**Kick-off: tabletop teaching humanoid on wheels**

Our school's robotics club will build one small humanoid for its own lessons: one unit a year, made in the club's workshop with outside help where it pays. It drives up to a pupil, looks, listens, speaks, waves, and hands over or takes a small object. Younger pupils also use it to see how a body is put together.

What it has to do:

- Drive forwards and sideways and turn on the spot, never faster than 0.3 m/s. It should notice an object ahead.
- Carry 50 g in either hand, held at least 70 mm beyond the front of its base.
- Turn its head at least 50° each way.
- Run a 45-minute lesson on a 7.4 V pack, our standard, and recharge from our 12 V adaptors (5.5 x 2.1 mm plug).

Limits:

- At most 500 mm tall, with a base inside 250 x 250 mm, so that pupils can still work at the same table.
- At most 3 kg.
- Classrooms reach 35 °C. The table has a raised rim and a teacher is present.

Safety and handling:

- One press on a stop button, reached from behind, must cut all motion while the computer stays on. A 20 N press must not tip the robot.
- Children will pick it up by the head. That mustn't break it.

Service: pupils must be able to reach the control and power boards with a hand screwdriver, leaving arms and head in place.

Money: US$450 for bought parts and materials. Club labour is free, but we can't pay for tooling.

Please come back with a layout, the loads behind it, and an honest list of what still needs testing.

The designer's answer:

## What the lesson asks of the machine

Three loads matter. The first is an arm stretched out with 50 g in the hand. The second is a child lifting everything by the head: I expect about 2.7 kg, or 27 N. The third is the 20 N press on the stop button. With one unit and no tooling money, every special shape must come from a printer, a saw, or sheet that is cut and bent, and the motors, servos and wheels should be common hobby parts.

## Going sideways on a small base

Ordinary wheels can't move sideways. Three omni wheels can, but with contacts 100 mm from the centre the nearest tipping edge is only 50 mm away. Four mecanum wheels on a 130 mm wheelbase and 152 mm track put the edges at 65 and 76 mm. The base is then 190 mm wide and 214 mm long, from the ranger's cans to the rear wheels.

The wheels are 80 mm across, on cheap plastic-geared motors. Four of these at their continuous 0.03 N m push with 4 x 0.03 / 0.04 = 3 N. Reaching 0.3 m/s in half a second takes 2.7 x 0.6 = 1.6 N. At 240 rpm the wheels could reach 1 m/s, so the controller must hold the limit. If it fails nothing else does, so new motors, no weaker, must turn at 240 x 0.25 / 1 = 60 rpm or less without load. That keeps 0.05 m/s in hand for motors that run fast.

The chassis is 1.9 mm aluminium 5052, laser-cut, with two flanges bent down for the motors. A PETG deck of equal stiffness would be about 3.3 times as thick, since PETG is some 35 times less stiff. The battery hangs below the deck, where its weight helps stability.

## A spine, so that the belly can come off

A load-bearing shell would save parts, but opening it would leave the arms and head unsupported. Instead, two sawn aluminium angles, 10 x 10 x 1.5 mm, run from the deck to the shoulders. A printed foot holds them upright, a panel across their fronts carries the computer, servo and audio boards, and a bridge sits on their tops.

Four screws from behind then free both belly halves, each with its half of the waist. The motion and power boards stand on 30 mm standoffs over the voltage converters and lift out through the skirt's top, the power board at a tilt.

## Arms that carry their own motors

Each arm has shoulder pitch, shoulder lift, elbow and a pincer. Cords from motors in the body would lighten the arms, but they need routing through three joints and regular tensioning. I use one metal-geared hobby servo for all six large joints: 1.08 N m stalled, 0.43 N m continuous.

With the arm level, pitch needs 0.27 kg x 9.81 x 0.10 m for the arm plus 0.05 x 9.81 x 0.19 for the load, or 0.36 N m. The arm's mass and balance point are estimates. Lift needs less, because its axis is 14 mm nearer the hand.

A cap screwed straight to the pitch horn would put the arm's bending moment on the servo's spline. With the arm out sideways that moment is about 0.45 N m. A printed hub therefore runs in two thin ball bearings, 11.5 mm apart, in a housing on the bridge. They see about 40 N, and the spline carries torque alone.

At lift and elbow, a fork is screwed to the horn in front and runs on a small flanged bearing behind. Both joints share horn, bearing and screws.

The pincer uses a micro servo and two geared jaws with rubber pads. At its continuous 0.08 N m each pad presses with 0.08 / (2 x 0.048) = 0.8 N. With friction of 0.5, two pads hold 0.8 N against the load's 0.5 N.

## A head that can be grabbed

A camera in the head would need leads through a turning neck. I put it in the chest and let the wheels aim it; the loudspeaker goes in the belly and the microphone at the collar. The head stays empty, and a micro servo turns it 60° each way.

The neck floats 0.4 mm on the servo's horn and rests on an acetal washer. A screwed keeper leaves its flange 0.2 mm of play, so a pull reaches the keeper before the servo.

## A stop button that can't tip the robot

A button on the belly's back, 200 mm up, would tip the robot at about 27 x 65 / 200 = 9 N. I stand it upright on a pod over the rear axle, to be pressed downward. Even at its rear edge, 12 mm behind the axle, 20 N gives only 0.24 N m against the weight's 27 x 0.065 = 1.8 N m. It drops a relay that feeds servos and wheels; the computer has its own feed.

With every motor stalled the pack gives about 22 A, or 24 A when nearly flat, so there is a 25 A fuse, a 30 A relay and 2.5 mm² main leads. Six servos at 2.5 A and three at 0.7 A take 17.1 A from a 20 A converter.

## Printing shells that fit each other

Most covers and trim are PLA, which is cheap and stiff, with 1.8 mm shell walls. The printed frame pieces and the arms are PETG, which is tougher and keeps its strength better in heat. Seats for the small bearings are reamed; those for the shoulder bearings are milled.

Two prints may differ by an estimated 0.45 mm over the 114 mm between the belly's locating spigots. One spigot therefore sits in a round recess and the other in a slot pointing to it, which takes up 0.55 mm either way.

## Leads, assembly and service

The lift, elbow and pincer leads loop at each joint and enter the chest through a bush wide enough for a servo plug. A clamp on the spine panel grips them with the pitch lead, so a moving arm doesn't pull on the plugs.

Assembly starts with the chassis: standoffs, foot, posts, converters, motors, battery and lower boards. Skirt and wheels follow, then the panel, the bridge with its servos, the neck and the chest. The arms go on next and their leads are clamped. Belly, collar and head close it.

## Check against the brief

- **Size:** met. Height is 450 mm and the base 190 x 214 mm.
- **Mass:** to be tested. I budgeted 2.5 kg; the pieces add up to about 2.7 kg against 3 kg, so the new motors' extra weight and the undrawn parts of the lower boards may together add at most 0.3 kg.
- **Movement and 0.3 m/s:** missed in part. The layout gives all directions, and driving is to be tested, but the drawn motors can reach 1 m/s and the limit lies for now in the controller alone. Whether the ranger notices an object ahead is to be tested. It sees only ahead, and nothing detects a table edge, so the raised rim must stop the robot: that needs a trial too.
- **50 g at 70 mm:** reach is met. At the smallest lift of 10° the grip is 14 + 180 cos 10° = 191 mm forward, 83 mm beyond the ranger's cans. Holding 50 g there is to be tested, with 0.36 of 0.43 N m used.
- **Head turn:** met, 60° each way.
- **Looking, listening, speaking, waving, handing over:** to be tested. The camera, microphone, loudspeaker and arms for them are drawn.
- **Lesson length:** to be tested. The 7.4 V, 3 Ah pack holds 22 Wh, which allows 30 W on average.
- **Charging:** met. The socket takes the 5.5 x 2.1 mm plug and the charger accepts 9 to 24 V.
- **Stop:** missed in part. One press cuts the power to servos and wheels, leaves the computer on and can't tip the robot, but raised arms then sag, as they have no brakes. Six power-off brakes would be dear and heavy: will the club accept arms that sink? At rest they press with 0.36 / 0.19 = 1.9 N at the hand; how hard they land is to be tested.
- **Lifting by the head:** to be tested at 3 x 3 x 9.81 = 88 N, as the new motors may bring the mass to 3 kg and a sudden lift alone doubles the weight.
- **35 °C:** to be tested with the belly closed; its back has vents.
- **Access to boards:** met, through four screws. The motion board's two rear screws lie below bosses of the spine panel, so taking that board out needs a short or slightly tilted screwdriver.
- **US$450:** not costed. Hobby motors, one servo type for six joints, printed shapes and sawn posts serve it.

The weakest parts are the acetal motor shafts, which carry the robot without outside bearings. Standing, each bends at about 6.6 N x 26.9 mm / 10 mm³ = 18 MPa; a 20 N press on the stop button raises the rear pair to about 45 MPa. The robot must be set down gently. Children won't, so the new motors need steel shafts and bearings that outlast a hard set-down, which is to be tested; this may change their mounts, mass and price.

An arm held low and bent can strike the belly, so the controller must keep the arms clear. Without current sensing it couldn't feel a trapped finger, and a stalled elbow would go on pressing with about 1.08 / 0.098 = 11 N at the grip. Three monitors on the servo board therefore read the current of all nine servos. The controller switches a blocked arm servo off, after which the arm sinks as it does after a stop, and eases a blocked pincer back to its 0.8 N grip. The levels at which it does so are to be tested. The brim trim and the low band's edge are thin, and the ear pods' bore thins the helmet near its locating recesses. These thin places stay open. Before release the two trims' edges must be thickened, and the bore, which only has to take the pods' short pegs, must end short of the helmet's screw bosses, since they carry a lift by the head.

The model that follows lacks the new motors and, on the lower boards, the controller, relay, fuses and wheel converter. Next:

1. Draw in the new motors and those parts, mend the thin places, then cost the whole robot: this holds up release.
2. Hear the club on sinking arms: so does this.
3. Test the head before pupils lift it, and the levels for blocked servos before pupils come near the arms.

design.py (build123d, millimetres) builds the pieces and their assembly, and ends with product, the parts list, where each made piece names the folder of its shop programs. Its other words: bodies: what moves as one, the first standing still; joins: how the copies of a body hold; joints: a tree, each at 0 in the pose drawn; couples: gears, screws, belts and cables; rolls: how it runs on the floor; cables: drawn only; order: each copy with the way it comes from, and how far; show: about six seconds of the product at work; along: threaded on before the wire is fixed; yearly: how many are made in a year; spec: the ratings, loads, sizes and flows of such a product; drives: what moves each axis; tools: tool points with their payload. Part 1 of 4:

FILE: design.py
"""Epsilon: a tabletop teaching humanoid on four mecanum wheels. It faces -y; its left arm is at +x."""

import functools
import math
from bisect import bisect
from itertools import accumulate

from build123d import *


SIDES = (1, -1)  # left, right
CORNERS = [(s, t) for t in (-1, 1) for s in SIDES]  # front left, front right, rear left, rear right
CUT, KEEP = Mode.SUBTRACT, Mode.INTERSECT
X, Y, Z = Vector(1, 0, 0), Vector(0, 1, 0), Vector(0, 0, 1)

# Shells and trim
WALL = 1.8
TRIM, GLUE = 1.2, 0.15
SEAM_Y, SEAM_GAP = 2, 0.3  # between front and back halves
PILOT = {2.2: 1.9, 2.9: 2.3, 3.5: 2.8}  # for thread-forming screws
CLEAR = {2: 2.4, 2.2: 2.6, 2.9: 3.4, 3: 3.4}
BOSS_D, DRIVER_D = 9, 6.4
FIT, LEAD_IN = 0.3, 0.5  # round a servo or a spigot in its pocket; the chamfer at a pocket's mouth
SPIGOT_D, SPIGOT_H, SHELL_FLOOR = 5.4, 1.2, 4.4  # pilots round the shells' screws, and the floor under their heads
SPIGOT_SLOT, COARSE_CLEAR = 0.5, 3.6  # a shell's second recess is so much longer than wide; ISO 273 coarse holes pass the screws through panel and bridge
DOWEL_D, DOWEL_L, DOWEL_OUT = 3, 6, 1.8  # ISO 2338

# Rows of the sculpted bodies: height, half width, front, back
SKIRT = ((26, 63, 100, 100, 4), (60, 66, 100, 100, 4), (86, 68, 94, 95, 4.2), (104, 68, 83, 86, 4.6), (119, 66, 72, 74, 5), (146, 60, 63, 54, 7))
BELLY = ((146, 58, 88, 60, 3.2), (185, 62, 81, 62, 3.2), (220, 64, 76, 62, 3.2), (243, 60, 73, 58, 3.2), (258, 54, 70, 53, 3.2), (267, 49, 68, 49, 3.2))
CHEST = ((250, 35, 50, 36, 2.8), (263, 44, 52, 38, 2.7), (274, 52, 53, 40, 2.6), (293, 60, 55, 42, 2.5), (316, 62, 55, 43, 2.5), (335, 55, 50, 41, 2.4), (346, 46, 43, 38, 2.3), (352, 39, 37, 36, 2.2))
HEAD = ((383, 25, 27, 25, 2.6), (389, 30, 33, 30, 2.8), (402, 32, 37, 34, 2.8), (418, 32, 36, 35, 2.6), (432, 28, 31, 32, 2.4), (443, 20, 23, 24, 2.2), (448, 12, 14, 15, 2), (450, 5, 6, 6, 2))

# Wheels and gearmotors
WHEEL_R, WHEEL_W, TRACK = 40, 38, 152
WHEELBASE = 130
ROLLERS, ROLLER_R, ROLLER_L, ROLLER_PIN = 9, 7.6, 33, 2.5
ROLLER_CIRCLE = WHEEL_R - ROLLER_R
WHEEL_DISH = -6  # floor of the outer dish, under the centre screw
SHAFT_D, SHAFT_FLATS, SHAFT_OUT = 5.4, 3.7, 9  # TT gearmotor
GEARBOX_NOSE, GEARBOX_TAIL, GEARBOX_W, GEARBOX_T, MOTOR_END = 11.2, 25.8, 22.4, 18.8, 53
MOTOR_BOLTS = [(20.3, k * 17.5 / 2) for k in SIDES]
MOTOR_PIP = 11

# Chassis and what stands on it
SHEET, BEND_R, FLANGE_CORNER = 1.9, 2, 4
CHASSIS_X, CHASSIS_Y, CHASSIS_Z, FLANGE_Z = 49, 84, 60, 27
UNDER_Z = CHASSIS_Z - SHEET
MOTOR_X = CHASSIS_X - SHEET
SKIRT_SCREWS = [(s * 18, t * 78) for s, t in CORNERS]
TRAY_SCREWS = [(s * 12, t * 61) for s, t in CORNERS]
FOOT_SCREWS, FOOT_DOWELS = [(8, 7), (-8, 7), (0, 27)], [(s * 14, 4) for s in SIDES]
CLINCH_HOLE, LEAD_HOLE, MOTOR_LEAD_X, MOTOR_LEAD_Y = 4.2, 10, 35, 18
LEAD_HOLES = [(s * MOTOR_LEAD_X, MOTOR_LEAD_Y) for s in SIDES]
BATTERY, BATTERY_Z = (35, 105, 19), 33.5
PAD, PAD_Y = (28, 16, 8), 42
XT60, XT60_PITCH, XT60_Y = (15.8, 8.2), 7.2, 70  # the pack's connector, on edge under the chassis
SERVO_CONVERTER, SERVO_CONVERTER_Y = (68, 50, 22), -30
LOGIC_CONVERTER, LOGIC_CONVERTER_Y = (40, 18, 12), 46
CONVERTER_LUG = 5  # from the case to the screw
CONVERTER_SCREWS = [(s * (size[0] / 2 + CONVERTER_LUG), y) for size, y in ((SERVO_CONVERTER, SERVO_CONVERTER_Y), (LOGIC_CONVERTER, LOGIC_CONVERTER_Y)) for s in SIDES]
STANDOFF_H, PCB, BOARD_HOLE, BOARD_CORNER = 30, 1.6, 3.2, 2
BOARD_Z = CHASSIS_Z + STANDOFF_H  # each board stands over a converter, and lifts out through the skirt's top to free it
MOTION_BOARD, MOTION_HOLES, MOTION_Y = (92, 70), (78, 62), -25
POWER_BOARD, POWER_HOLES, POWER_Y = (92, 44), (78, 30), 48
STANDOFFS = [(s * w / 2, y + t * d / 2) for (w, d), y in ((MOTION_HOLES, MOTION_Y), (POWER_HOLES, POWER_Y)) for s, t in CORNERS]
# Where the plugs stand on each board, from its middle
MOTION_PLUGS = {"supply": (-24, 28), "ranger": (0, -30), "computer": (-40, 19), "servo board": (28, 27)}
H_BRIDGE, H_BRIDGE_X, H_BRIDGE_Y, H_BRIDGE_ROWS, HEADER_H = 20.3, 34, -12, (7.62, -7.62), 8.5  # TB6612FNG breakouts in sockets, two rows of eight at 2.54
MOTION_PLUGS |= {(s, t): (s * H_BRIDGE_X + (3.5 if t < 0 else -6), 7.5) for s, t in CORNERS}
POWER_PLUGS = {"battery": (-28.5, 15.5), "servos": (29.5, -15.5), "motion": (-3, -16), "charge": (-41, 5), "switch": (-30, -17), "logic": (-41, -5), "stop": (-20, -17)}
FUSE_AT, FUSE_PEG = (-10, 16), 2.4  # the main fuse's holder has a locating peg

# Spine
POST, POST_WALL, POST_X, POST_Y, POST_TOP = 10, 1.5, 24, 14, 329.5  # aluminium angle 10 x 10 x 1.5
POST_SCREW_X, POST_HOLE = 18.5, 3.2
FOOT_LEVELS, PANEL_LEVELS, BRIDGE_LEVELS = (66, 78), (156, 240), (273, 325)
PANEL_W, PANEL_Z, PANEL_T, PANEL_BOARD_Y, PANEL_DOWEL_Z = 72, (142, 246), 3, 5, 198
COMPUTER, COMPUTER_HOLES, COMPUTER_AT = (65, 30), (58, 23), (0, 183)  # Raspberry Pi Zero
USB_X, USB_SOCKET, USB_PLUG = (9, 21.5), (8, 6, 2.8), (10.6, 15, 6.4)  # its micro-USB sockets for data and power open downward
SERVO_BOARD, SERVO_BOARD_HOLES, SERVO_BOARD_AT, MODULE_HOLE = (72, 38), (66, 32), (0, 220), 2.7
SERVO_PLUGS, CHANNEL_PITCH, CHANNEL_ROW = {"supply": (-30, -5), "bus": (30, 6)}, 5, -1
CHANNELS = [s * n * CHANNEL_PITCH for n in (1, 2, 3, 4) for s in SIDES] + [0]  # pitch, lift, elbow and pincer, left and right; neck
SWITCH_ROW, MONITORS = 6.5, [(x, 12) for x in (-15, 0, 15)]  # a load switch over each arm servo's header; three channels to a current monitor
LEAD_X, LEAD_Y, LEAD_Z = 19.2, -18, 243  # where each arm's four leads are clamped to the panel
LEAD_CLAMP, LEAD_SCREWS, LEAD_GAP = (21, 6, 4.6), (-7.5, 7.5), 1.6  # the gap squeezes the leads, which are drawn at their free size
AUDIO_BOARD, AUDIO_HOLES, AUDIO_AT = (28, 20), (22, 14), (-16, 154)  # beside the USB plugs
PANEL_SCREWS = [(x + s * w / 2, z + t * h / 2) for (w, h), (x, z) in ((COMPUTER_HOLES, COMPUTER_AT), (SERVO_BOARD_HOLES, SERVO_BOARD_AT), (AUDIO_HOLES, AUDIO_AT)) for s, t in CORNERS]

# Skirt
ARCH_R, APRON_X = 47, 49.5
LOW_BAND, WAIST, WAIST_PROUD = (66, 86), (119, 146), 1.4
SKIRT_TOP = WAIST[0] - 0.6
STOP_AT, STOP_POD, STOP_PLATE = (0, WHEELBASE / 2), 31, 3  # the stop button is pressed down, over the rear axle
STOP_NOTCH = (10, 4)  # in the pod's inner wall: the button's lead lies in it while the pod slides over the skirt
CAN_D, CAN_SPACING, CAN_H, RANGER, RANGER_Y, RANGER_Z = 16, 26, 12, (45, 20), -96.5, 37  # HC-SR04
HOLDER_SCREW, HOLDER_Z = (29, -91), (32, 40)

# Belly
BELLY_FRONT, BELLY_BACK = -60, 48
BELLY_TOP = ((-70, 250), (-52, 251), (-35, 258), (-15, 265), (20, 265), (55, 257))  # y, z
BELLY_SCREWS = [(s * 44, z) for z in (160, 232) for s in SIDES]
BELLY_SPIGOTS = [BELLY_SCREWS[0], BELLY_SCREWS[3]]  # lower left places each half, upper right clocks it
SPEAKER_Z, SPEAKER_HOLE, SPEAKER_RIM, SPEAKER_RING, FOAM = 192, 69, 78, 102, 2
SPEAKER_Y = BELLY_FRONT + WALL + 2.5  # front of its flange
CUP_Y, CUP_SCREW, CUP_BACK, CUP_LEAD, GASKET = -50, 32.5, -22, 26, (78, 70)
SPOT_Y, SPOT_Z, SPOT_D = -40, 177, 19
ROCKER_AT, JACK_AT = (-30, 178), (30, 178)
CHARGER, CHARGER_HOLES, CHARGER_Y, CHARGER_Z = (44, 24), (38, 18), 40, 217
CHARGER_SCREWS = [(s * CHARGER_HOLES[0] / 2, CHARGER_Z + t * CHARGER_HOLES[1] / 2) for s, t in CORNERS]
WAIST_PEG, FRONT_PEGS, BACK_PEGS = 3.6, [(s * 28, BELLY_FRONT + 4.5) for s in SIDES], [(s * 28, BELLY_BACK - 4.5) for s in SIDES]

# Chest, neck and head
LENS_Z, LENS_D, LENS_RING = 317, 19, 34
CAMERA, CAMERA_HOLES, CAMERA_Y = 32, 28, -34
BIB = ((0, 292), (6, 285), (25, 281), (43, 274), (38, 263), (31, 251))  # x, z of its left half
CHEST_SCREWS = [(s * 31, z) for z in (263.5, 339) for s in SIDES]
CHEST_SPIGOTS, QUARTER_SPIGOTS = [CHEST_SCREWS[2], CHEST_SCREWS[1]], [CHEST_SCREWS[2], CHEST_SCREWS[0]]  # of the back and of the left quarter: the upper one places it, the lower one clocks it
EAR_FRONT, SEAM_BACK = -2, SEAM_Y + SEAM_GAP / 2  # faces of the tabs that the halves clamp
PORT_Y, PORT_Z, PORT_X, PORT, PORT_BORE = -25.5, 270, (39.5, 51), (12, 7.4), (9, 4.6)  # the black bush that each arm's leads enter
BIB_BACK, SIDE_SEAM = -29, ((-35.5, 276), (-21, 340))  # y, z of the seam down each side of the breast
BRIDGE_X, BRIDGE_FRONT, BRIDGE_BACK, BRIDGE_Z, BRIDGE_TOP = (31, 39), -20, 21, (268, 330), 334
BRACKET_SCREW_X = 35
COLLAR_R, COLLAR_Z, COLLAR_DIP, COLLAR_RIB = (36, 29.5), (352, 381), 369, 30  # COLLAR_RIB: degrees forward from each side
MIC_D, MIC_X, MIC_Y, MIC_Z = 8, 4, -37, 359
MIC_NOTCH, MIC_NOTCH_D = (13, -26), 6  # its lead's way down past the keeper
FLAP = ((31, 11), (42, 23), (53, 31), (66, 22), (81, 1.5))  # x, y of its rear half
FLAP_T, FLAP_TIP_R, FLAP_SLOPE = 2, 36.8, 0.27  # a cone about the shoulder's axis
NECK_D, NECK_Z, WASHER = 45, 345.6, (49, 39, 1)
NECK_FLOAT, NECK_SLEEVE = 0.4, (4, 2.2, 3)  # the neck floats on its horn, so that its weight alone presses the washer
NECK_FLANGE, NECK_PLAY, NECK_PLATE = 2, 0.2, 26.3  # its flange meets the keeper before the float is used up
KEEPER_D, KEEPER_LIP, KEEPER_SPIGOT, KEEPER_SCREWS = 55, 2, 4.4, [(s * 22.5, t * 17) for s, t in CORNERS]
KEEPER_SPIGOTS, KEEPER_SLOT = [KEEPER_SCREWS[0], KEEPER_SCREWS[3]], 0.3  # front left places it, rear right clocks it
KEEPER_Z = NECK_Z + NECK_FLANGE + NECK_PLAY
HEAD_SCREWS = [(s * 13.5, 396) for s in SIDES]
POD_D, POD_H, POD_X, POD_Z, POD_PEG = 37, 15, 33, 405, 12
VISOR = ((0, 413), (12, 414), (19, 417.5), (21.5, 425), (17, 433.5), (9, 435.5), (0, 436))  # x, z of its left half
VISOR_APEX = (0, 0, 416)  # its edge is a cone about this point, square to the skin
BRIM_X, BRIM_H, BRIM_Z, BRIM_FOOT, BRIM_Y, BRIM_RAKE = 27.5, 22.5, 424, 431, -28, 39
BRIM_EDGE = Pos(0, BRIM_Y, BRIM_FOOT) * Rot(BRIM_RAKE - 90, 0, 0)  # the plane of its raked front edge

# Standard servo: 40.5 x 20 case, holes on 49 x 10, 25-tooth spline; heights from its bottom
CASE_W, CASE_NOSE, CASE_TAIL, CASE_H = 20, 10.25, 30.25, 37
LUG_Z, LUG_T, LUG_OUT = 27, 2.5, 6.75
SERVO_HOLES = [(x, y) for x in (-14.5, 34.5) for y in (-5, 5)]
# The lead's boot stands out of the nose and goes in through a slot; washer-head screws beside the slot hold that lug
BOOT, BOOT_Z, BOOT_SLOT = (3.5, 6.6, 4), 3.5, (6.5, 7.2)
LUG_SCREWS, LUG_HEAD = [(SERVO_HOLES[0][0], t * 6.1) for t in SIDES], 6.5
TAIL_HEAD_WAY = 7.4  # round the heads of the tail lug's screws
SPLINE_D, SPLINE_TOP, HORN_D, HORN_T, HORN_TOP = 5.9, 43, 20, 2.5, 44.5
# The horns are the kind that is tapped M2, not the commoner M3
HORN_HOLES = [(7 * math.cos(math.radians(a)), 7 * math.sin(math.radians(a))) for a in (45, 135, 225, 315)]
# Micro servo MG90S: 23 x 12.4 case, 28.5 over the gear case, holes 28 apart, 20-tooth spline
MICRO_W, MICRO_NOSE, MICRO_TAIL, MICRO_H = 12.4, 6, 17, 25
MICRO_LUG_Z, MICRO_HOLES, MICRO_BOSS = 18.5, (-8.4, 19.6), 28.5
MICRO_SPLINE_D, MICRO_SPLINE_TOP, MICRO_HORN_TOP, MICRO_ARM = 4.8, 32.5, 33.5, 14
MICRO_LEAD, MICRO_LEAD_Z, MICRO_SLOT = (1.5, 3.8, 1.4), 4.5, (2.5, 4.6)  # the slot takes the place of the nose lug's screw
NECK_CLAMPS = [(-9.5, t * 7.7) for t in SIDES]  # washer-head screws on the edges of the neck servo's nose lug
LIFT_HORN = 45  # the lift's horn is turned so far on its spline
NECK_SERVO_Z = BRIDGE_TOP - MICRO_LUG_Z

# Arms
PITCH_Z, LIFT_X, LIFT_DROP, UPPER_ARM, FOREARM, FINGER = 310, 97, 14, 82, 50, 57
PITCH_SERVO_X = BRIDGE_X[1] - LUG_Z
CAP_IN, CAP_PLATE, CAP_TOP, CAP_MOUTH = -30, 3.4, 31, -31  # CAP_MOUTH: degrees from level at which the arm enters
CAP_DIMPLE, CAP_NICK, FORK_NICK_Z = (-26, 10), (-26, 17), -49.5
# The hub runs in two thin ball bearings, 6705 and 6704: bore, outside, width; heights from the pitch servo's bottom
PITCH_BEARINGS, PITCH_SEATS, BEARING_RING, BEARING_GLUE = ((25, 32, 4), (20, 27, 4)), (39, 50.5), 1.2, 0.02
HUB_END, HUB_SPIGOT = LIFT_X + CAP_IN - PITCH_SERVO_X, 10
HOUSING_D, HOUSING_NOSE, HOUSING_EAR, HOUSING_SCREWS = 37, 31, 6, [(s * 16, t * 15.5) for s, t in CORNERS]
ARM_Y, CHEEK, FORK_R = 28, 3, 12.5  # half the depth over a fork; its front cheek; its ends
SERVO_Y = HORN_TOP - ARM_Y + CHEEK  # bottom of a servo in its link
BED_X, BED_R, BED_FRONT, BED_BACK = 13.5, 18.5, -17, 23
IDLER, IDLER_Y, IDLER_PRESS = (3, 8, 4), 24, 0.06  # flanged bearing F693 in a seat reamed 5/16 inch
CUFF_X, CUFF_Y, CUFF_Z, CUFF_R, CUFF_T = 16.5, 27, (-44, -17), 8, 1
WRIST_X, WRIST_Y, WRIST_Z, HEEL = (-23, 3.8), 22.5, (-8, 9), (8, -22)  # HEEL: half depth and height of the wrist's tip
HAND_SERVO_X, JAW_X, PALM_T, POST_D = -21.5, (9, 14), 4.8, 6
MODULE, TEETH, BACKLASH = 1, 20, 0.3
JAW_SINK, GRIP_T, GRIP_AT = 2, 1, (2.3, -48)  # the idler's counterbore; the rubber pads and their x, z
JAW_Y = MODULE * TEETH / 2
PALM_SCREWS = [(18, 4.5), (18, -3.5), (-10, -11.5)]  # y, z

PITCH, LIFT, ELBOW = {1: 27, -1: 13}, {1: 19, -1: 21}, {1: 54, -1: 51}
PITCH_RANGE, LIFT_RANGE, ELBOW_RANGE, PINCER_RANGE, NECK_RANGE = (-30, 120), (10, 90), (0, 90), (0, 60), (-60, 60)


# ---------------------------------------------------------------- features


def slab(x, y, z, mode=Mode.ADD):
    """A box between the given pairs of coordinates."""
    with Locations((min(x), min(y), min(z))):
        Box(abs(x[1] - x[0]), abs(y[1] - y[0]), abs(z[1] - z[0]), align=Align.MIN, mode=mode)


def pegs(starts, way, d, length, mode=Mode.ADD):
    """A cylinder from each start along way: a boss, or with CUT a hole."""
    with Locations(*[Plane(origin=start, z_dir=way) for start in starts]):
        Cylinder(d / 2, length, align=(Align.CENTER, Align.CENTER, Align.MIN), mode=mode)


def cones(starts, way, d, end_d, length, mode=Mode.ADD):
    with Locations(*[Plane(origin=start, z_dir=way) for start in starts]):
        Cone(d / 2, end_d / 2, length, align=(Align.CENTER, Align.CENTER, Align.MIN), mode=mode)


def spigots(starts, way, d=SPIGOT_D, length=SPIGOT_H):
    """A pilot with a chamfered end from each start along way."""
    pegs(starts, way, d, length - 0.4)
    cones([Vector(start) + way * (length - 0.4) for start in starts], way, d, d - 0.8, 0.4)


def recess_and_slot(starts, way, d=SPIGOT_D, length=SPIGOT_H, stretch=SPIGOT_SLOT):
    """What two such spigots go into: a round recess for the first, and for the second a slot that points to it."""
    first, second = starts
    pegs([first], way, d + FIT, length + 0.2, CUT)
    with BuildSketch(Plane(origin=second, x_dir=Vector(first) - Vector(second), z_dir=way)) as slot:
        SlotCenterToCenter(stretch, d + FIT)
    extrude(slot.sketch, amount=length + 0.2, mode=CUT)


def dowel_holes(starts, way):
    pegs(starts, way, DOWEL_D + 0.1, DOWEL_L - DOWEL_OUT, CUT)


def mouth(at, way, across, width, length):
    """Chamfers both edges of a gap of that width, which opens at at and runs in along way."""
    flare = outline(whole([(width / 2 + LEAD_IN, 0), (width / 2, LEAD_IN)]), Plane(origin=at, x_dir=across, z_dir=across.cross(way)))
    extrude(flare, amount=length / 2, both=True, mode=CUT)


def both(half):
    return (-half, half)


def at_y(y, spots):
    return [(x, y, z) for x, z in spots]


def at_z(z, spots):
    return [(x, y, z) for x, y in spots]


def polar(r, degrees):
    return (r * math.cos(math.radians(degrees)), r * math.sin(math.radians(degrees)))


def outline(points, plane=Plane.XY, r=0):
    """A sketch of one polygon, its corners rounded by r."""
    if sum(a[0] * b[1] - a[1] * b[0] for a, b in zip(points, [*points[1:], points[0]])) < 0:
        points = points[::-1]
    with BuildSketch(plane) as sketch:
        Polygon(*points, align=None)
        if r:
            fillet(sketch.vertices(), r)
    return sketch.sketch


def blend(rows, z):
    """The row at height z, on curves that pass through the given rows and never overshoot them."""
    rates = [[(v - u) / (b[0] - a[0]) for u, v in zip(a, b)] for a, b in zip(rows, rows[1:])]
    slopes = [rates[0], *([2 * p * q / (p + q) if p * q > 0 else 0 for p, q in zip(a, b)] for a, b in zip(rates, rates[1:])), rates[-1]]
    if not rows[0][0] < z < rows[-1][0]:
        k = 0 if z <= rows[0][0] else -1
        return [v + p * (z - rows[k][0]) for v, p in zip(rows[k], slopes[k])]
    k = bisect([r[0] for r in rows], z) - 1
    h = rows[k + 1][0] - rows[k][0]
    t = (z - rows[k][0]) / h
    return [(1 + 2 * t) * (1 - t) ** 2 * a + t * (1 - t) ** 2 * h * p + t * t * (3 - 2 * t) * b + t * t * (t - 1) * h * q for a, b, p, q in zip(rows[k], rows[k + 1], slopes[k], slopes[k + 1])]


def skin_point(rows, z, turn):
    """The point of a body at height z, turn radians round from the middle of its back."""
    _, half, front, back, n = blend(rows, z)
    u, v = -math.sin(turn), math.cos(turn)
    size = (abs(u) ** n + abs(v) ** n) ** (1 / n)
    return Vector(half * u / size, (back if v > 0 else front) * v / size, z)


@functools.cache
def skin(rows, grow=0.0, low=0.0, high=0.0):
    """The smooth solid through rows, grown square to its surface, its ends moved by low and high."""
    z0, z1, around, levels = rows[0][0] + low, rows[-1][0] + high, 56, 26
    fine = [z0 + (z1 - z0) * k / 200 for k in range(201)]
    sizes = [blend(rows, z)[:3] for z in fine]
    run = [0, *accumulate(math.dist(a, b) for a, b in zip(sizes, sizes[1:]))]
    wires = []
    for z in [fine[bisect(run, run[-1] * k / levels)] if 0 < k < levels else (z1 if k else z0) for k in range(levels + 1)]:
        points = []
        for turn in (2 * math.pi * k / around for k in range(around)):
            along = skin_point(rows, z, turn + 0.01) - skin_point(rows, z, turn - 0.01)
            out = along.cross(Z).normalized()
            lean = (skin_point(rows, z + 0.5, turn) - skin_point(rows, z - 0.5, turn)).dot(out)
            points.append(skin_point(rows, z, turn) + out * grow * math.hypot(1, lean))
        wires.append(Wire([Edge.make_spline(points, periodic=True, parameters=list(range(around + 1)))]))
    return Solid.make_loft(wires)


def lay_on(rows, gap=GLUE):
    """Trims what has been built so far to a layer that lies on the body's skin."""
    add(skin(rows, gap + TRIM, -1, 1), mode=KEEP)
    add(skin(rows, gap, -2, 2), mode=CUT)


def keep_half(front):
    slab(both(200), (-200, SEAM_Y - SEAM_GAP / 2) if front else (SEAM_BACK, 200), (0, 500), KEEP)


def whole(half):
    """An outline that is symmetric about its first coordinate's zero, from one half."""
    return [*half, *[(-x, z) for x, z in half[::-1] if x]]


# ---------------------------------------------------------------- skirt


def make_skirt():
    with BuildPart() as room:
        add(skin(SKIRT, -WALL, -1, -WALL))
        slab(both(90), both(120), (SKIRT_TOP - 2, 200), CUT)  # a flange stiffens the open top
        for s, t in CORNERS:  # returns of the aprons
            slab((s * (APRON_X - WALL), s * 80), (t * (CHASSIS_Y + 2), t * 110), (0, WHEEL_R + ARCH_R - 8), CUT)
        for x, y in SKIRT_SCREWS:  # lugs that stand on the chassis
            slab((x - 5, x + 5), (y - math.copysign(5.5, y), math.copysign(110, y)), (CHASSIS_Z, CHASSIS_Z + 10), CUT)
        for s in SIDES:  # lugs of the ranger's holder
            slab((s * (HOLDER_SCREW[0] - 4.5), s * (HOLDER_SCREW[0] + 4.5)), (-110, HOLDER_SCREW[1] + 4), (HOLDER_Z[1], HOLDER_Z[1] + 10), CUT)
        for s, t in CORNERS:  # ribs behind the tongues between the arches
            slab((s * 59.5, s * 80), (t * 12, t * 14.5), (0, 112), CUT)
        slab(both(RANGER[0] / 2 + 3), (-110, RANGER_Y), (0, RANGER_Z + RANGER[1] / 2 + 1), CUT)
    with BuildPart() as skirt:
        add(skin(SKIRT))
        add(room.part, mode=CUT)
        for s in SIDES:  # wheel arches
            with BuildSketch(Plane.YZ.offset(s * APRON_X)):
                for t in SIDES:
                    with Locations((t * (WHEELBASE / 2 - ARCH_R + 60), 0)):
                        RectangleRounded(120, 2 * (WHEEL_R + ARCH_R), 38)
            extrude(amount=s * 30, mode=CUT)
        slab(both(90), both(120), (SKIRT_TOP, 200), CUT)
        with BuildPart():  # the step under the stop button's pod
            pegs([(*STOP_AT, WAIST[0])], -Z, STOP_POD, 12)
            add(room.part, mode=CUT)
        with BuildSketch(Plane.XY.offset(SKIRT_TOP - 3)):
            with Locations((0, 1)):
                RectangleRounded(118, 134, 30)
        extrude(amount=5, mode=CUT)
        pegs([(s * CAN_SPACING / 2, -110, RANGER_Z) for s in SIDES], Y, CAN_D + 0.5, 20, CUT)
        pegs(at_z(CHASSIS_Z, SKIRT_SCREWS), Z, PILOT[2.9], 10, CUT)
        pegs([(s * HOLDER_SCREW[0], HOLDER_SCREW[1], HOLDER_Z[1]) for s in SIDES], Z, PILOT[2.9], 10, CUT)
    return skirt.part


def make_low_band():
    with BuildPart() as band:
        slab(both(APRON_X - 1), (-120, -60), LOW_BAND)
        lay_on(SKIRT)
    return band.part


def waist_half(front):
    """Glued under its half of the belly; the two come off together and lay both boards and the fuse open."""
    with BuildPart() as waist:
        slab(both(90), both(90), WAIST)
        add(skin(SKIRT, WAIST_PROUD, -1, 1), mode=KEEP)
        add(skin(SKIRT, WAIST_PROUD - WALL, -2, -WALL), mode=CUT)
        with BuildSketch(Plane.XY.offset(WAIST[1] - 5)):  # way for the spine and the harness
            with Locations((0, -3)):
                RectangleRounded(88, 78, 14)
        extrude(amount=10, mode=CUT)
        recess_and_slot(at_z(WAIST[1], FRONT_PEGS if front else BACK_PEGS), -Z, WAIST_PEG, 2.8)
        keep_half(front)
    return waist.part


def make_waist_front():
    return waist_half(True)


def make_waist_back():
    """Its pod holds the stop button upright and stands on the skirt: a blow on it goes straight into the rear wheels."""
    foot, height = [(*STOP_AT, WAIST[0])], WAIST[1] - WAIST[0]
    with BuildPart() as waist:
        add(waist_half(False))
        pegs(foot, Z, STOP_POD, height)
        pegs(foot, Z, STOP_POD - 2 * WALL, height - STOP_PLATE, CUT)
        pegs(foot, Z, 16.3, height, CUT)
        slab(both(STOP_NOTCH[0] / 2), (STOP_AT[1] - STOP_POD, STOP_AT[1]), (WAIST[0], WAIST[0] + STOP_NOTCH[1]), CUT)
    return waist.part


# ---------------------------------------------------------------- belly


@functools.cache
def belly_body(inset):
    """The belly with its flat front and back and its sloping top, made smaller by inset."""
    with BuildPart() as body:
        add(skin(BELLY, -inset, -1 if inset else 0.2))
        with BuildSketch(Plane.YZ):
            with BuildLine():
                top = Spline(*[(y, z - 1.1 * inset) for y, z in BELLY_TOP])
                Polyline(top @ 1, (BELLY_TOP[-1][0], 100), (BELLY_TOP[0][0], 100), top @ 0)
            make_face()
            with Locations(((BELLY_FRONT + BELLY_BACK) / 2, 200)):
                Rectangle(BELLY_BACK - BELLY_FRONT - 2 * inset, 300, mode=KEEP)
        extrude(amount=80, both=True, mode=KEEP)
    return body.part


def belly_half(room, front):
    add(belly_body(0))
    add(room, mode=CUT)
    keep_half(front)
    add(skin(CHEST, GLUE + TRIM + 0.6, -4), mode=CUT)
    wall, hem = BELLY_FRONT + 1 if front else BELLY_BACK - 1, WAIST[1] + 0.2
    for x, y in FRONT_PEGS if front else BACK_PEGS:  # pegs that place the waist for gluing
        slab((x - 3, x + 3), (wall, y - math.copysign(2.5, y)), (hem, hem + 3))
        spigots([(x, y, hem)], -Z, WAIST_PEG, 2.2)


def make_belly_front():
    cup_screws = [(s * CUP_SCREW, SPEAKER_Z + t * CUP_SCREW) for s, t in CORNERS]
    with BuildPart() as room:
        add(belly_body(WALL))
        for x, z in BELLY_SCREWS:  # lugs
            slab((x - math.copysign(BOSS_D / 2, x), math.copysign(80, x)), (-12, 10), (z - BOSS_D / 2, z + BOSS_D / 2), CUT)
        pegs(at_y(CUP_Y, cup_screws), -Y, BOSS_D - 1, 15, CUT)
        with BuildSketch(Plane.XZ.offset(-SPEAKER_Y - 1)):  # the ring that centres the loudspeaker
            with Locations((0, SPEAKER_Z)):
                Circle(SPEAKER_RIM / 2 + 2)
                Circle(SPEAKER_RIM / 2 + FIT, mode=CUT)
        extrude(amount=10, mode=CUT)
    with BuildPart() as belly:
        belly_half(room.part, True)
        pegs([(0, BELLY_FRONT - 1, SPEAKER_Z)], Y, SPEAKER_HOLE, 5, CUT)
        pegs(at_y(CUP_Y, cup_screws), -Y, PILOT[2.9], 8.2, CUT)
        pegs(at_y(SEAM_Y, BELLY_SCREWS), -Y, PILOT[2.9], 12, CUT)
        recess_and_slot(at_y(SEAM_Y - SEAM_GAP / 2, BELLY_SPIGOTS), -Y)
    return belly.part


def make_belly_back():
    with BuildPart() as room:
        add(belly_body(WALL))
        pegs(at_y(POST_Y, BELLY_SCREWS), Y, BOSS_D + 1, 50, CUT)
        pegs(at_y(CHARGER_Y, CHARGER_SCREWS), Y, 5.5, 10, CUT)
    with BuildPart() as belly:
        belly_half(room.part, False)
        spigots(at_y(POST_Y, BELLY_SPIGOTS), -Y)
        pegs(at_y(POST_Y - SPIGOT_H, BELLY_SCREWS), Y, CLEAR[2.9], 6, CUT)
        pegs(at_y(CHARGER_Y, CHARGER_SCREWS), Y, PILOT[2.2], 6, CUT)
        pegs(at_y(POST_Y + 3, BELLY_SCREWS), Y, DRIVER_D, 50, CUT)
        with BuildSketch(Plane.XZ.offset(-BELLY_BACK)):
            with Locations(ROCKER_AT):
                Rectangle(19.3, 13)  # panel cut-out of the rocker switch
            with Locations(JACK_AT):
                Circle(8.3 / 2)
            for z in (194, 240):  # vents
                with Locations((0, z)), GridLocations(7, 0, 9, 1):
                    SlotOverall(12, 2.5, rotation=90)
        extrude(amount=WALL + 1, mode=CUT)
    return belly.part


def make_speaker_ring():
    """Glitter foam; the waist cuts off its lower edge."""
    with BuildPart() as ring:
        with BuildSketch():
            Circle(SPEAKER_RING / 2)
            Circle(SPEAKER_HOLE / 2, mode=CUT)
            with Locations((0, WAIST[1] + 0.5 - SPEAKER_Z)):
                Rectangle(SPEAKER_RING, 20, align=(Align.CENTER, Align.MAX), mode=CUT)
        extrude(amount=CUFF_T)
    return ring.part


@functools.cache
def make_left_spot():
    with BuildPart() as spot:
        pegs([(40, SPOT_Y, SPOT_Z)], X, SPOT_D, 40)
        lay_on(BELLY)
    return spot.part


def mirrored(part, about=Plane.YZ):
    with BuildPart() as other:
        add(mirror(part, about, mode=Mode.PRIVATE))
    return other.part


def make_right_spot():
    return mirrored(make_left_spot())


# ---------------------------------------------------------------- chest


def chest_half(room, front):
    add(skin(CHEST))
    add(room, mode=CUT)
    keep_half(front)
    pegs([(0, 0, CHEST[-1][0] - 5)], Z, NECK_D + 9, 10, CUT)
    pegs([(-80, 0, PITCH_Z)], X, HOUSING_NOSE + 4, 160, CUT)


@functools.cache
def make_chest_left():
    """A front quarter: the two meet in the seam above and below the lens."""
    with BuildPart() as room:
        add(skin(CHEST, -WALL, -1, -WALL))
        pegs(at_y(EAR_FRONT, CHEST_SCREWS[::2]), -Y, BOSS_D - 1, 60, CUT)
        slab((PORT_X[0], 70), [PORT_Y + y for y in both(PORT[0] / 2 + WALL)], [PORT_Z + z for z in both(PORT[1] / 2 + WALL)], CUT)  # the bush's seat
    with BuildPart() as chest:
        chest_half(room.part, True)
        slab((SEAM_GAP / 2, 100), both(100), (200, 400), KEEP)
        pegs([(0, -70, LENS_Z)], Y, LENS_D + 0.6, 30, CUT)
        with BuildSketch(Plane.YZ.offset(BRIDGE_X[1] - 2)):
            with Locations((PORT_Y, PORT_Z)):
                RectangleRounded(PORT[0] + 2 * GLUE, PORT[1] + 2 * GLUE, 2 + GLUE)
        extrude(amount=30, mode=CUT)
        with BuildPart(mode=CUT):  # the seam down its side
            extrude(outline([(y + k * SEAM_GAP, z) for k in SIDES for y, z in SIDE_SEAM[::k]], Plane.YZ), amount=70)
            add(skin(CHEST, -0.4), mode=CUT)
        pegs([(*MIC_NOTCH, CHEST[-1][0])], -Z, MIC_NOTCH_D, 3, CUT)
        pegs(at_y(EAR_FRONT, CHEST_SCREWS[::2]), -Y, PILOT[2.9], 12, CUT)
        recess_and_slot(at_y(EAR_FRONT, QUARTER_SPIGOTS), -Y)
    return chest.part


def make_chest_right():
    return mirrored(make_chest_left())


def make_chest_back():
    with BuildPart() as room:
        add(skin(CHEST, -WALL, -1, -WALL))
        pegs(at_y(SEAM_BACK, CHEST_SCREWS), Y, BOSS_D - 0.4, 60, CUT)
    with BuildPart() as chest:
        chest_half(room.part, False)
        pegs(at_y(SEAM_BACK, CHEST_SCREWS), Y, CLEAR[2.9], 5, CUT)
        pegs(at_y(SEAM_BACK + SHELL_FLOOR, CHEST_SCREWS), Y, DRIVER_D - 0.4, 60, CUT)
        recess_and_slot(at_y(SEAM_BACK, CHEST_SPIGOTS), Y)
    return chest.part


def make_port_bush():
    """Its bore passes a servo's plug; z = 0 is its inner end."""
    with BuildPart() as bush:
        with BuildSketch():
            RectangleRounded(*PORT, 2)
            RectangleRounded(*PORT_BORE, 1, mode=CUT)
        extrude(amount=PORT_X[1] - PORT_X[0])
        chamfer(bush.edges().filter_by(Plane.XY), 0.3)
    return bush.part


def make_bib():
    with BuildPart() as bib:
        extrude(outline(whole(BIB), Plane.XZ.offset(-BIB_BACK)), amount=40)
        lay_on(CHEST)
    return bib.part


def make_lens_ring():
    with BuildPart() as ring:
        with BuildSketch(Plane.XZ.offset(30)):
            with Locations((0, LENS_Z)):
                Circle(LENS_RING / 2)
                Circle(LENS_D / 2 + FIT, mode=CUT)
        extrude(amount=40)
        lay_on(CHEST)
    return ring.part


def make_chest_trim():
    top = CHEST[-1][0]
    with BuildPart() as trim:
        extrude(outline([(-60, 338), (-14, 345.5), (-14, top), (-60, top)], Plane.YZ), amount=70, both=True)
        lay_on(CHEST)
    return trim.part


def collar_r(grow, z):
    return COLLAR_R[0] + grow - (COLLAR_R[0] - COLLAR_R[1]) * (z - COLLAR_Z[0]) / (COLLAR_Z[1] - COLLAR_Z[0])


def collar_cone(grow, z0, z1):
    return Solid.make_cone(collar_r(grow, z0), collar_r(grow, z1), z1 - z0, Plane.XY.offset(z0))


def make_collar():
    foot, top = COLLAR_Z
    with BuildPart() as collar:
        add(collar_cone(0, foot, top))
        for s in SIDES:  # the raised seam up each side
            out = Vector(*polar(1, -90 + s * (90 - COLLAR_RIB)))
            rib = outline([(collar_r(grow, z), z) for grow, z in ((-1, foot), (0.4, foot), (1.4, top), (-1, top))], Plane((0, 0, 0), out, out.cross(Z)))
            extrude(rib, amount=0.8, both=True)
        add(collar_cone(-WALL, foot + 3, top + 1), mode=CUT)
        add(Solid.make_cone(COLLAR_R[0] - 4, collar_r(-WALL, foot + 3), 1.6, Plane.XY.offset(foot + 1.4)), mode=CUT)
        pegs([(0, 0, foot)], Z, NECK_D + 9, 5, CUT)
        pegs([(*MIC_NOTCH, foot)], Z, MIC_NOTCH_D, 3, CUT)
        with BuildSketch(Plane.YZ):  # the neckline dips at the front
            with BuildLine():
                line = ThreePointArc((-40, COLLAR_DIP - 1), (-20, COLLAR_DIP + 3), (0, top + 1))
                Polyline(line @ 1, (-40, top + 1), line @ 0)
            make_face()
        extrude(amount=50, both=True, mode=CUT)
        pegs([(MIC_X, MIC_Y + 2, MIC_Z)], Y, MIC_D + 3, 5)
        slab((MIC_X - MIC_D / 2, MIC_X + MIC_D / 2), (MIC_Y + 3.6, MIC_Y + 7), (foot, MIC_Z))
        pegs([(MIC_X, MIC_Y - 2, MIC_Z)], Y, MIC_D + 0.2, 10, CUT)
        with BuildSketch(Plane.XZ.offset(28)):  # slit beside the microphone
            with Locations((-10, foot + 4.6)):
                SlotOverall(14, 2.5)
        extrude(amount=10, mode=CUT)
    return collar.part


def make_flap():
    """The left shoulder's; turned half round it is the right one's."""
    root, tip = FLAP[0][0] - 5, FLAP[-1][0] + 5
    radius = lambda x: FLAP_TIP_R + (FLAP[-1][0] - x) * FLAP_SLOPE
    cone = lambda grow: Solid.make_cone(radius(root) + grow, radius(tip) + grow, tip - root, Plane((root, 0, PITCH_Z), -Z, X))
    with BuildPart() as tab:  # glued to the collar
        add(collar_cone(GLUE + FLAP_T, COLLAR_Z[0] + 0.5, COLLAR_Z[0] + 10))
        slab((20, 50), both(FLAP[0][1] - 1), (340, 370), KEEP)
        add(cone(-0.8), mode=KEEP)
    with BuildPart() as blank:
        with BuildSketch(Plane.XY.offset(PITCH_Z)):
            with BuildLine():
                rear = Spline(*FLAP)
                front = mirror(rear, Plane.XZ)
                Line(FLAP[0], (FLAP[0][0], -FLAP[0][1]))
                Line(FLAP[-1], (FLAP[-1][0], -FLAP[-1][1]))
            make_face()
        extrude(amount=60, dir=Z)
        add(cone(0), mode=KEEP)
    with BuildPart() as flap:
        thicken(blank.faces().filter_by(GeomType.CONE), -FLAP_T)
        add(tab.part)
        add(collar_cone(GLUE, COLLAR_Z[0] - 2, COLLAR_Z[1]), mode=CUT)
    return flap.part


# ---------------------------------------------------------------- neck and head


def micro_horn_pocket(plane, play=0.15):
    """The micro servo's horn keys into this; plane lies on the horn's top, its x along the arm."""
    with BuildSketch(plane) as pocket:
        Circle(3.55 + play)
        with Locations((MICRO_ARM / 2 - 1, 0)):
            SlotOverall(MICRO_ARM + 2.1 + 2 * play, 4 + 2 * play)
    extrude(pocket.sketch, amount=-4, mode=CUT)
    pegs([plane.origin], plane.z_dir, CLEAR[2], 4, CUT)


def tab_spigots(screws, behind, bore):
    """Through the tabs that a shell clamps: the screws' holes, a spigot in front of each, and two behind for the back half."""
    spigots(at_y(EAR_FRONT, screws), -Y)
    spigots(at_y(SEAM_BACK, behind), Y)
    pegs(at_y(EAR_FRONT - SPIGOT_H, screws), Y, bore, SEAM_BACK - EAR_FRONT + 2 * SPIGOT_H, CUT)


def make_neck():
    r, chin, horn = NECK_D / 2, HEAD[0][0], NECK_SERVO_Z + MICRO_HORN_TOP
    floor = horn + NECK_SLEEVE[2] - NECK_FLOAT
    with BuildPart() as neck:
        revolve(outline([(0, NECK_Z), (r, NECK_Z), (r, chin), (r - 2.5, chin), (r - 2.5, chin + 3), (r - 4.5, chin + 3), (r - 4.5, chin - 2), (r - WALL, chin - 6), (r - WALL, floor), (0, floor)], Plane.XZ), Axis.Z)
        pegs([(0, 0, NECK_Z)], Z, WASHER[0], NECK_FLANGE)  # runs under the keeper
        chamfer([e for e in neck.edges().filter_by(GeomType.CIRCLE) if e.radius > r + 1], 0.3)
        for x, z in HEAD_SCREWS:  # tabs that the helmet's halves clamp
            s = math.copysign(1, x)
            tab = [(s * (r - 1), chin - 16), (s * (r - 1), chin - 1), (s * (r - 3), chin - 1), (s * (r - 3), z + 5), (x - s * 5, z + 5), (x - s * 5, chin - 2)]
            extrude(outline(tab, Plane.XZ.offset(-EAR_FRONT)), amount=EAR_FRONT - SEAM_BACK)
        tab_spigots(HEAD_SCREWS, HEAD_SCREWS, CLEAR[2.9])
        micro_horn_pocket(Plane((0, 0, horn + NECK_FLOAT), Y, Z), NECK_PLAY + 0.05)
        pegs([(0, 0, horn)], Z, NECK_SLEEVE[0] + 2 * FIT, 5, CUT)
    return neck.part


def make_neck_keeper():
    """Shuts the neck's flange in, so that a pull or a knock on the head goes into the bridge and not into the servo."""
    foot, top, bore, lip = NECK_Z - WASHER[2], KEEPER_Z + KEEPER_LIP, WASHER[0] / 2 + NECK_PLAY, NECK_D / 2 + 2 * NECK_PLAY
    with BuildPart() as keeper:
        with BuildSketch(Plane.XY.offset(foot)):
            Circle(KEEPER_D / 2)
            with Locations(*KEEPER_SCREWS):
                Circle(4)
        extrude(amount=top - foot)
        revolve(outline([(0, foot), (bore + 0.3, foot), (bore, foot + 0.3), (bore, KEEPER_Z), (lip + 0.3, KEEPER_Z), (lip, KEEPER_Z + 0.3), (lip, top), (0, top)], Plane.XZ), Axis.Z, mode=CUT)
        recess_and_slot(at_z(foot, KEEPER_SPIGOTS), Z, KEEPER_SPIGOT, 1, KEEPER_SLOT)
        pegs(at_z(foot, KEEPER_SCREWS), Z, CLEAR[2.2], top - foot, CUT)
        pegs(at_z(KEEPER_Z, KEEPER_SCREWS), Z, 4.8, KEEPER_LIP, CUT)
    return keeper.part


def visor_cone(grow):
    """From inside the head out through the visor's outline."""
    apex, sections = Vector(VISOR_APEX), []
    wide, middle, high = VISOR[3][0], (VISOR[0][1] + VISOR[-1][1]) / 2, (VISOR[-1][1] - VISOR[0][1]) / 2
    rays = []
    for x, z in whole(VISOR):
        x, z = x * (1 + grow / wide), middle + (z - middle) * (1 + grow / high)
        _, half, front, _, n = blend(HEAD, z)
        rays.append(Vector(x, -front * (1 - abs(x / half) ** n) ** (1 / n), z) - apex)
    for y in (-10, -45):
        sections.append(Wire([Edge.make_spline([apex + ray * (y / ray.Y) for ray in rays], periodic=True)]))
    return Solid.make_loft(sections, ruled=True)


def brim(inner, outer, depth):
    """The arch over the visor, between two offsets from its top, and depth behind its raked edge."""
    top = BRIM_Z + BRIM_H + 2
    peak = BRIM_Y - (top - BRIM_FOOT) * math.tan(math.radians(BRIM_RAKE))
    with BuildPart() as arch:
        with BuildSketch(Plane.XZ.offset(5)):
            with Locations((0, BRIM_Z)):
                Ellipse(BRIM_X + outer, BRIM_H + outer)
                Ellipse(BRIM_X + inner, BRIM_H + inner, mode=CUT)
        extrude(amount=50)
        extrude(outline([(BRIM_Y, BRIM_FOOT), (BRIM_Y + depth, BRIM_FOOT), (peak + depth, top), (peak, top)], Plane.YZ), amount=40, both=True, mode=KEEP)
    return arch.part


def helmet_half(room, front):
    add(skin(HEAD))
    if front:
        add(brim(-WALL, 0, 30))
    pegs([(-POD_X, 0, POD_Z)], X, POD_D - 5, 2 * POD_X)  # seats of the ear pods
    add(room, mode=CUT)
    keep_half(front)
    pegs([(0, 0, HEAD[0][0] - 1)], Z, NECK_D - 5 + 0.4, 5, CUT)
    pegs([(-50, 0, POD_Z)], X, POD_PEG + 0.4, 100, CUT)


def make_helmet_front():
    with BuildPart() as room:
        add(skin(HEAD, -WALL, WALL, -3))
        pegs(at_y(EAR_FRONT, HEAD_SCREWS), -Y, BOSS_D - 1, 50, CUT)
    with BuildPart() as helmet:
        helmet_half(room.part, True)
        with BuildPart(mode=CUT):  # the window, which spares the brim
            add(visor_cone(0))
            add(skin(HEAD, 1, -1, -1), mode=KEEP)
        pegs(at_y(EAR_FRONT, HEAD_SCREWS), -Y, PILOT[2.9], 12, CUT)
        recess_and_slot(at_y(EAR_FRONT, HEAD_SCREWS), -Y)
    return helmet.part


def make_helmet_back():
    with BuildPart() as room:
        add(skin(HEAD, -WALL, WALL, -3))
        pegs(at_y(SEAM_BACK, HEAD_SCREWS), Y, BOSS_D, 50, CUT)
    with BuildPart() as helmet:
        helmet_half(room.part, False)
        pegs(at_y(SEAM_BACK, HEAD_SCREWS), Y, CLEAR[2.9], 5, CUT)
        pegs(at_y(SEAM_BACK + SHELL_FLOOR, HEAD_SCREWS), Y, DRIVER_D - 0.4, 50, CUT)
        recess_and_slot(at_y(SEAM_BACK, HEAD_SCREWS), Y)
    return helmet.part


def make_visor():
    with BuildPart() as visor:
        add(visor_cone(-0.12))
        add(skin(HEAD, 0.2, -1, -1), mode=KEEP)
        add(skin(HEAD, -WALL, WALL, -3), mode=CUT)
    return visor.part


def make_brim_trim():
    """Its front edge lies on z = 0."""
    arch = brim(GLUE, GLUE + TRIM, 8)
    with BuildPart() as trim:
        with Locations(BRIM_EDGE.inverse()):
            add(arch)
    return trim.part


def make_ear_pod():
    r = POD_D / 2
    with BuildPart() as pod:
        revolve(outline([(0, -3), (POD_PEG / 2 - 0.5, -3), (POD_PEG / 2, -2.5), (POD_PEG / 2, 0), (r, 0), (r, POD_H), (0, POD_H)], Plane.XZ), Axis.Z)
        chamfer(pod.edges().group_by(Axis.Z)[-1], 1)
    return pod.part


# ---------------------------------------------------------------- arms
# A link's origin is on its servo's axis, in the middle of the arm; the link hangs along -z, the horn faces -y.


def on_link(spots, y):
    """Places on a servo, as they lie in its link."""
    return [(across, y, -along) for along, across in spots]


def round_fork(section, z, middle, arc, mode=Mode.ADD):
    """A section (radius, y) swept through an arc about a fork's axis; middle: degrees up from +x."""
    x, up = polar(1, middle - arc / 2)
    start = Vector(x, 0, up)
    revolve(outline(section, Plane((0, 0, z), start, start.cross(Y))), Axis((0, 0, z), -Y), arc, mode=mode)

def fork_seats(z, entry, turn=0):
    """A link slides in from the angle entry, between chamfers, until its horn lies in the cradle; the flanged bearing then goes into the rear cheek."""
    front, rear, cradle, sink = CHEEK - ARM_Y, IDLER_Y + FIT, HORN_D / 2 + 0.1, ARM_Y - 0.9
    for y, way in ((front, -1), (rear, 1)):
        round_fork([(FORK_R - 2, y), (FORK_R + 0.5, y), (FORK_R + 0.5, y + way)], z, entry, 110, CUT)
    round_fork([(cradle, front), (FORK_R - 0.4, front), (FORK_R - 0.4, front + 2), (cradle, front + 2)], z, entry + 180, 120)
    pegs([(0, -ARM_Y - 1, z)], Y, 6.4, CHEEK + 1, CUT)
    pegs([Vector(x, -ARM_Y - 1, v).rotate(Axis.Y, turn) + z * Z for x, v in HORN_HOLES], Y, CLEAR[2], CHEEK + 1, CUT)
    pegs([(0, IDLER_Y, z)], Y, IDLER[1] - IDLER_PRESS, 5, CUT)
    pegs([(0, sink, z)], Y, IDLER[1] + 2, 2, CUT)
    cones([(0, sink, z)], -Y, IDLER[1] + 0.6, IDLER[1] - 0.2, 0.4, CUT)


def nick(at, size, turn=0):
    """A shallow slot in the front of a fork."""
    with BuildSketch(Plane.XZ.offset(ARM_Y)) as slot:
        with Locations(at):
            SlotOverall(*size, rotation=turn)
    extrude(slot.sketch, amount=-0.8, mode=CUT)


def servo_bed(length):
    with BuildSketch(Plane.XZ.offset(-BED_BACK)) as bed:
        Circle(BED_R)
        Rectangle(2 * BED_R, length, align=(Align.CENTER, Align.MAX))
        Rectangle(2 * BED_X, 200, mode=KEEP)
    body = extrude(bed.sketch, amount=BED_BACK - BED_FRONT, mode=Mode.PRIVATE)
    add(body.fillet(1.5, body.edges().filter_by(Axis.Z)))
    pegs([(0, BED_BACK, 0)], Y, 6.4, IDLER_Y - BED_BACK)  # under the bearing's inner ring


def servo_pocket(flanks):
    """flanks: how far below the axis the bed's sides end at its front."""
    wide, seat = both(CASE_W / 2 + FIT), SERVO_Y - LUG_Z
    slab(wide, (-40, SERVO_Y + FIT), (-CASE_TAIL - FIT, CASE_NOSE + FIT), CUT)
    slab(wide, (-40, seat), (-CASE_TAIL - LUG_OUT - FIT, 30), CUT)
    slab(both(20), (-40, seat), (CASE_NOSE - 2, 30), CUT)
    slab(both(20), (9, SERVO_Y + FIT), (CASE_NOSE, 30), CUT)  # way out for the servo's lead
    slab(both(BOOT_SLOT[1] / 2), (seat, SERVO_Y), (CASE_NOSE, 30), CUT)  # way in for its boot
    mouth((0, seat, (CASE_NOSE - CASE_TAIL) / 2), Y, Z, CASE_NOSE + CASE_TAIL + 2 * FIT, CASE_W + 2 * FIT)
    mouth((0, BED_FRONT, (CASE_NOSE - flanks) / 2), Y, X, CASE_W + 2 * FIT, CASE_NOSE + flanks)
    pegs(on_link(LUG_SCREWS, seat), Y, PILOT[2.2], 9, CUT)
    pegs(on_link(SERVO_HOLES[2:], seat), Y, PILOT[3.5], 10, CUT)
    pegs(on_link(SERVO_HOLES[2:], seat), -Y, TAIL_HEAD_WAY, ARM_Y + seat, CUT)
    pegs([(0, SERVO_Y, 0)], Y, 4, 6, CUT)  # heat-set insert M3


@functools.cache
def make_left_cap():
    """The shoulder cap; its origin is on the lift axis."""
    inner = CAP_IN + CAP_PLATE
    with BuildPart() as cap:
        with BuildSketch(Plane.XZ):
            with BuildLine():
                end = CenterArc((0, 0), FORK_R, 215, 175)
                crown = Spline(end @ 1, (0, 23.5), (-13, CAP_TOP), (-24, 29), (CAP_IN, 21), tangents=(end % 1, (0, -1)))
                side = Polyline(crown @ 1, (CAP_IN, -2), (inner + 1, -2))
                Spline(side @ 1, (-18, 1.5), end @ 0, tangents=((1, 0.8), end % 0))
            make_face()
        extrude(amount=ARM_Y, both=True)
        fillet(cap.edges().filter_by(Plane.XZ), 1.4)
        with BuildSketch(Plane.XZ.offset(ARM_Y - CHEEK)):
            with BuildLine():
                roof = Spline((inner, 21), (-22, 26.5), (-13, CAP_TOP - 2.6), (-5, 25), (-2, 21.5))
                Polyline(roof @ 1, (20, 21.5), (20, -20), (inner, -20), roof @ 0)
            make_face()
        extrude(amount=ARM_Y - CHEEK + IDLER_Y + FIT, dir=Y, mode=CUT)
        fork_seats(0, CAP_MOUTH, LIFT_HORN)
        nick(CAP_NICK, (7, 1.6), 90)
        pegs(at_y(-ARM_Y, [CAP_DIMPLE]), Y, 2, 1.5, CUT)
        pegs([(CAP_IN - 1, y, LIFT_DROP + z) for y, z in HORN_HOLES], X, CLEAR[2], CAP_PLATE + 1, CUT)
        pegs([(CAP_IN - 1, 0, LIFT_DROP)], X, HUB_SPIGOT + FIT, 1 + 1.8, CUT)
        pegs([(CAP_IN - 1, 0, LIFT_DROP)], X, 6.4, CAP_PLATE + 1, CUT)
    return cap.part


def make_right_cap():
    return mirrored(make_left_cap())


def make_shoulder_hub():
    """In the pitch servo's frame: it joins the horn to the cap and runs in both bearings; its flange keeps it from being pulled out."""
    (big, _, width), (small, _, _) = PITCH_BEARINGS
    (near, far), foot, cup = PITCH_SEATS, PITCH_SEATS[0] - 1.2, (HORN_D + FIT) / 2
    r1, r2, step = big / 2 - BEARING_GLUE, small / 2 - BEARING_GLUE, BEARING_RING - 0.15
    outside = [(r1 + step, foot), (r1 + step, near), (r1, near), (r1, HORN_TOP + 1), (r2 + step, HORN_TOP + 2.5), (r2 + step, far), (r2, far), (r2, HUB_END - 0.4), (r2 - 0.4, HUB_END), (0, HUB_END)]
    with BuildPart() as hub:
        revolve(outline([(0, HORN_TOP), (cup, HORN_TOP), (cup, foot + LEAD_IN), (cup + LEAD_IN, foot), *outside], Plane.XZ), Axis.Z)
        spigots([(0, 0, HUB_END)], Z, HUB_SPIGOT, 1.5)
        pegs([(0, 0, HORN_TOP)], Z, 6.4, 20, CUT)
        pegs(at_z(HORN_TOP, HORN_HOLES), Z, CLEAR[2], 20, CUT)
    return hub.part


def make_pitch_housing():
    """In the pitch servo's frame: it straddles the servo and leads the arm's weight into the bridge. It centres itself on the horn before its screws are tightened."""
    (_, big, width), (_, small, _) = PITCH_BEARINGS
    (near, far), r, nose = PITCH_SEATS, HOUSING_D / 2, HOUSING_NOSE / 2
    r1, r2, step, end = big / 2 + BEARING_GLUE, small / 2 + BEARING_GLUE, BEARING_RING - 0.15, far + width
    bore = [(r1 + 0.4, LUG_Z), (r1 + 0.4, near - 1), (r1, near - 0.6), (r1, near + width), (r1 - step, near + width), (r2 - step, far - 3), (r2 - step, far), (r2, far), (r2, end - 0.4), (r2 + 0.4, end)]
    with BuildPart() as housing:
        with BuildSketch(Plane.XY.offset(LUG_Z)):
            RectangleRounded(*[2 * abs(v) + 8 for v in HOUSING_SCREWS[0]], 4)
        extrude(amount=HOUSING_EAR)
        revolve(outline([(0, LUG_Z), (r, LUG_Z), (r, near + 3.5), (nose, near + 7.5), (nose, end), (0, end)], Plane.XZ), Axis.Z)
        revolve(outline([(0, LUG_Z), *bore, (0, end)], Plane.XZ), Axis.Z, mode=CUT)
        slab(both(HOUSING_D), both(CASE_W / 2 + FIT), (LUG_Z, CASE_H + FIT), CUT)
        mouth((0, 0, LUG_Z), Z, Y, CASE_W + 2 * FIT, 2 * HOUSING_D)
        pegs(at_z(LUG_Z, HOUSING_SCREWS), Z, CLEAR[2.9], HOUSING_EAR, CUT)
    return housing.part


def make_upper_arm():
    root, shoulder_z, crotch, tail = CUFF_Z[0] - 0.2, CUFF_Z[1] + 0.5, BED_R + 6.5 - UPPER_ARM, -CASE_TAIL - LUG_OUT - FIT
    with BuildPart() as arm:
        with BuildSketch(Plane.XZ):  # the elbow's fork
            with BuildLine():
                end = CenterArc((0, -UPPER_ARM), FORK_R, 180, 180)
                Polyline(end @ 1, (FORK_R, -66), (CUFF_X - 1.5, root), (1.5 - CUFF_X, root), (-FORK_R, -66), end @ 0)
            make_face()
        extrude(amount=ARM_Y, both=True)
        fillet([e for e in arm.edges().filter_by(Plane.XZ) if e.center().Z < root - 1], 1.4)
        front, rear = CHEEK - ARM_Y, IDLER_Y + FIT
        extrude(outline([(front, -110), (rear, -110), (rear, crotch - 4), (rear - 5, crotch), (front + 10, crotch), (front, crotch - 9)], Plane.YZ), amount=20, both=True, mode=CUT)
        with BuildSketch(Plane.XY.offset(root)):  # the cuff's seat
            RectangleRounded(2 * CUFF_X, 2 * CUFF_Y, CUFF_R)
        extrude(amount=shoulder_z - root)
        servo_bed(20)
        servo_pocket(-shoulder_z)
        mouth((0, -CUFF_Y, (shoulder_z + tail) / 2), Y, X, CASE_W + 2 * FIT, shoulder_z - tail)
        fork_seats(-UPPER_ARM, -90)
        nick((0, FORK_NICK_Z), (9, 2))
        for s in SIDES:
            slab((s * (CUFF_X - 3), s * 20), (7, 16), (crotch - 2, -8), CUT)  # groove for the leads, under the cuff
            extrude(outline([(-19, root - 2), (4, root - 2), (4, crotch + 2), (-12, crotch + 2)], Plane.YZ.offset(s * 8), 2), amount=10, dir=s * X, mode=CUT)
    return arm.part


def make_cuff():
    """A strip of foam wound round the upper arm; its ends meet at the back."""
    with BuildPart() as cuff:
        with BuildSketch():
            RectangleRounded(2 * (CUFF_X + CUFF_T), 2 * (CUFF_Y + CUFF_T), CUFF_R + CUFF_T)
            RectangleRounded(2 * CUFF_X, 2 * CUFF_Y, CUFF_R, mode=CUT)
            with Locations((0, CUFF_Y)):
                Rectangle(2 * SEAM_GAP, 5, mode=CUT)
        extrude(amount=CUFF_Z[1] - CUFF_Z[0])
    return cuff.part
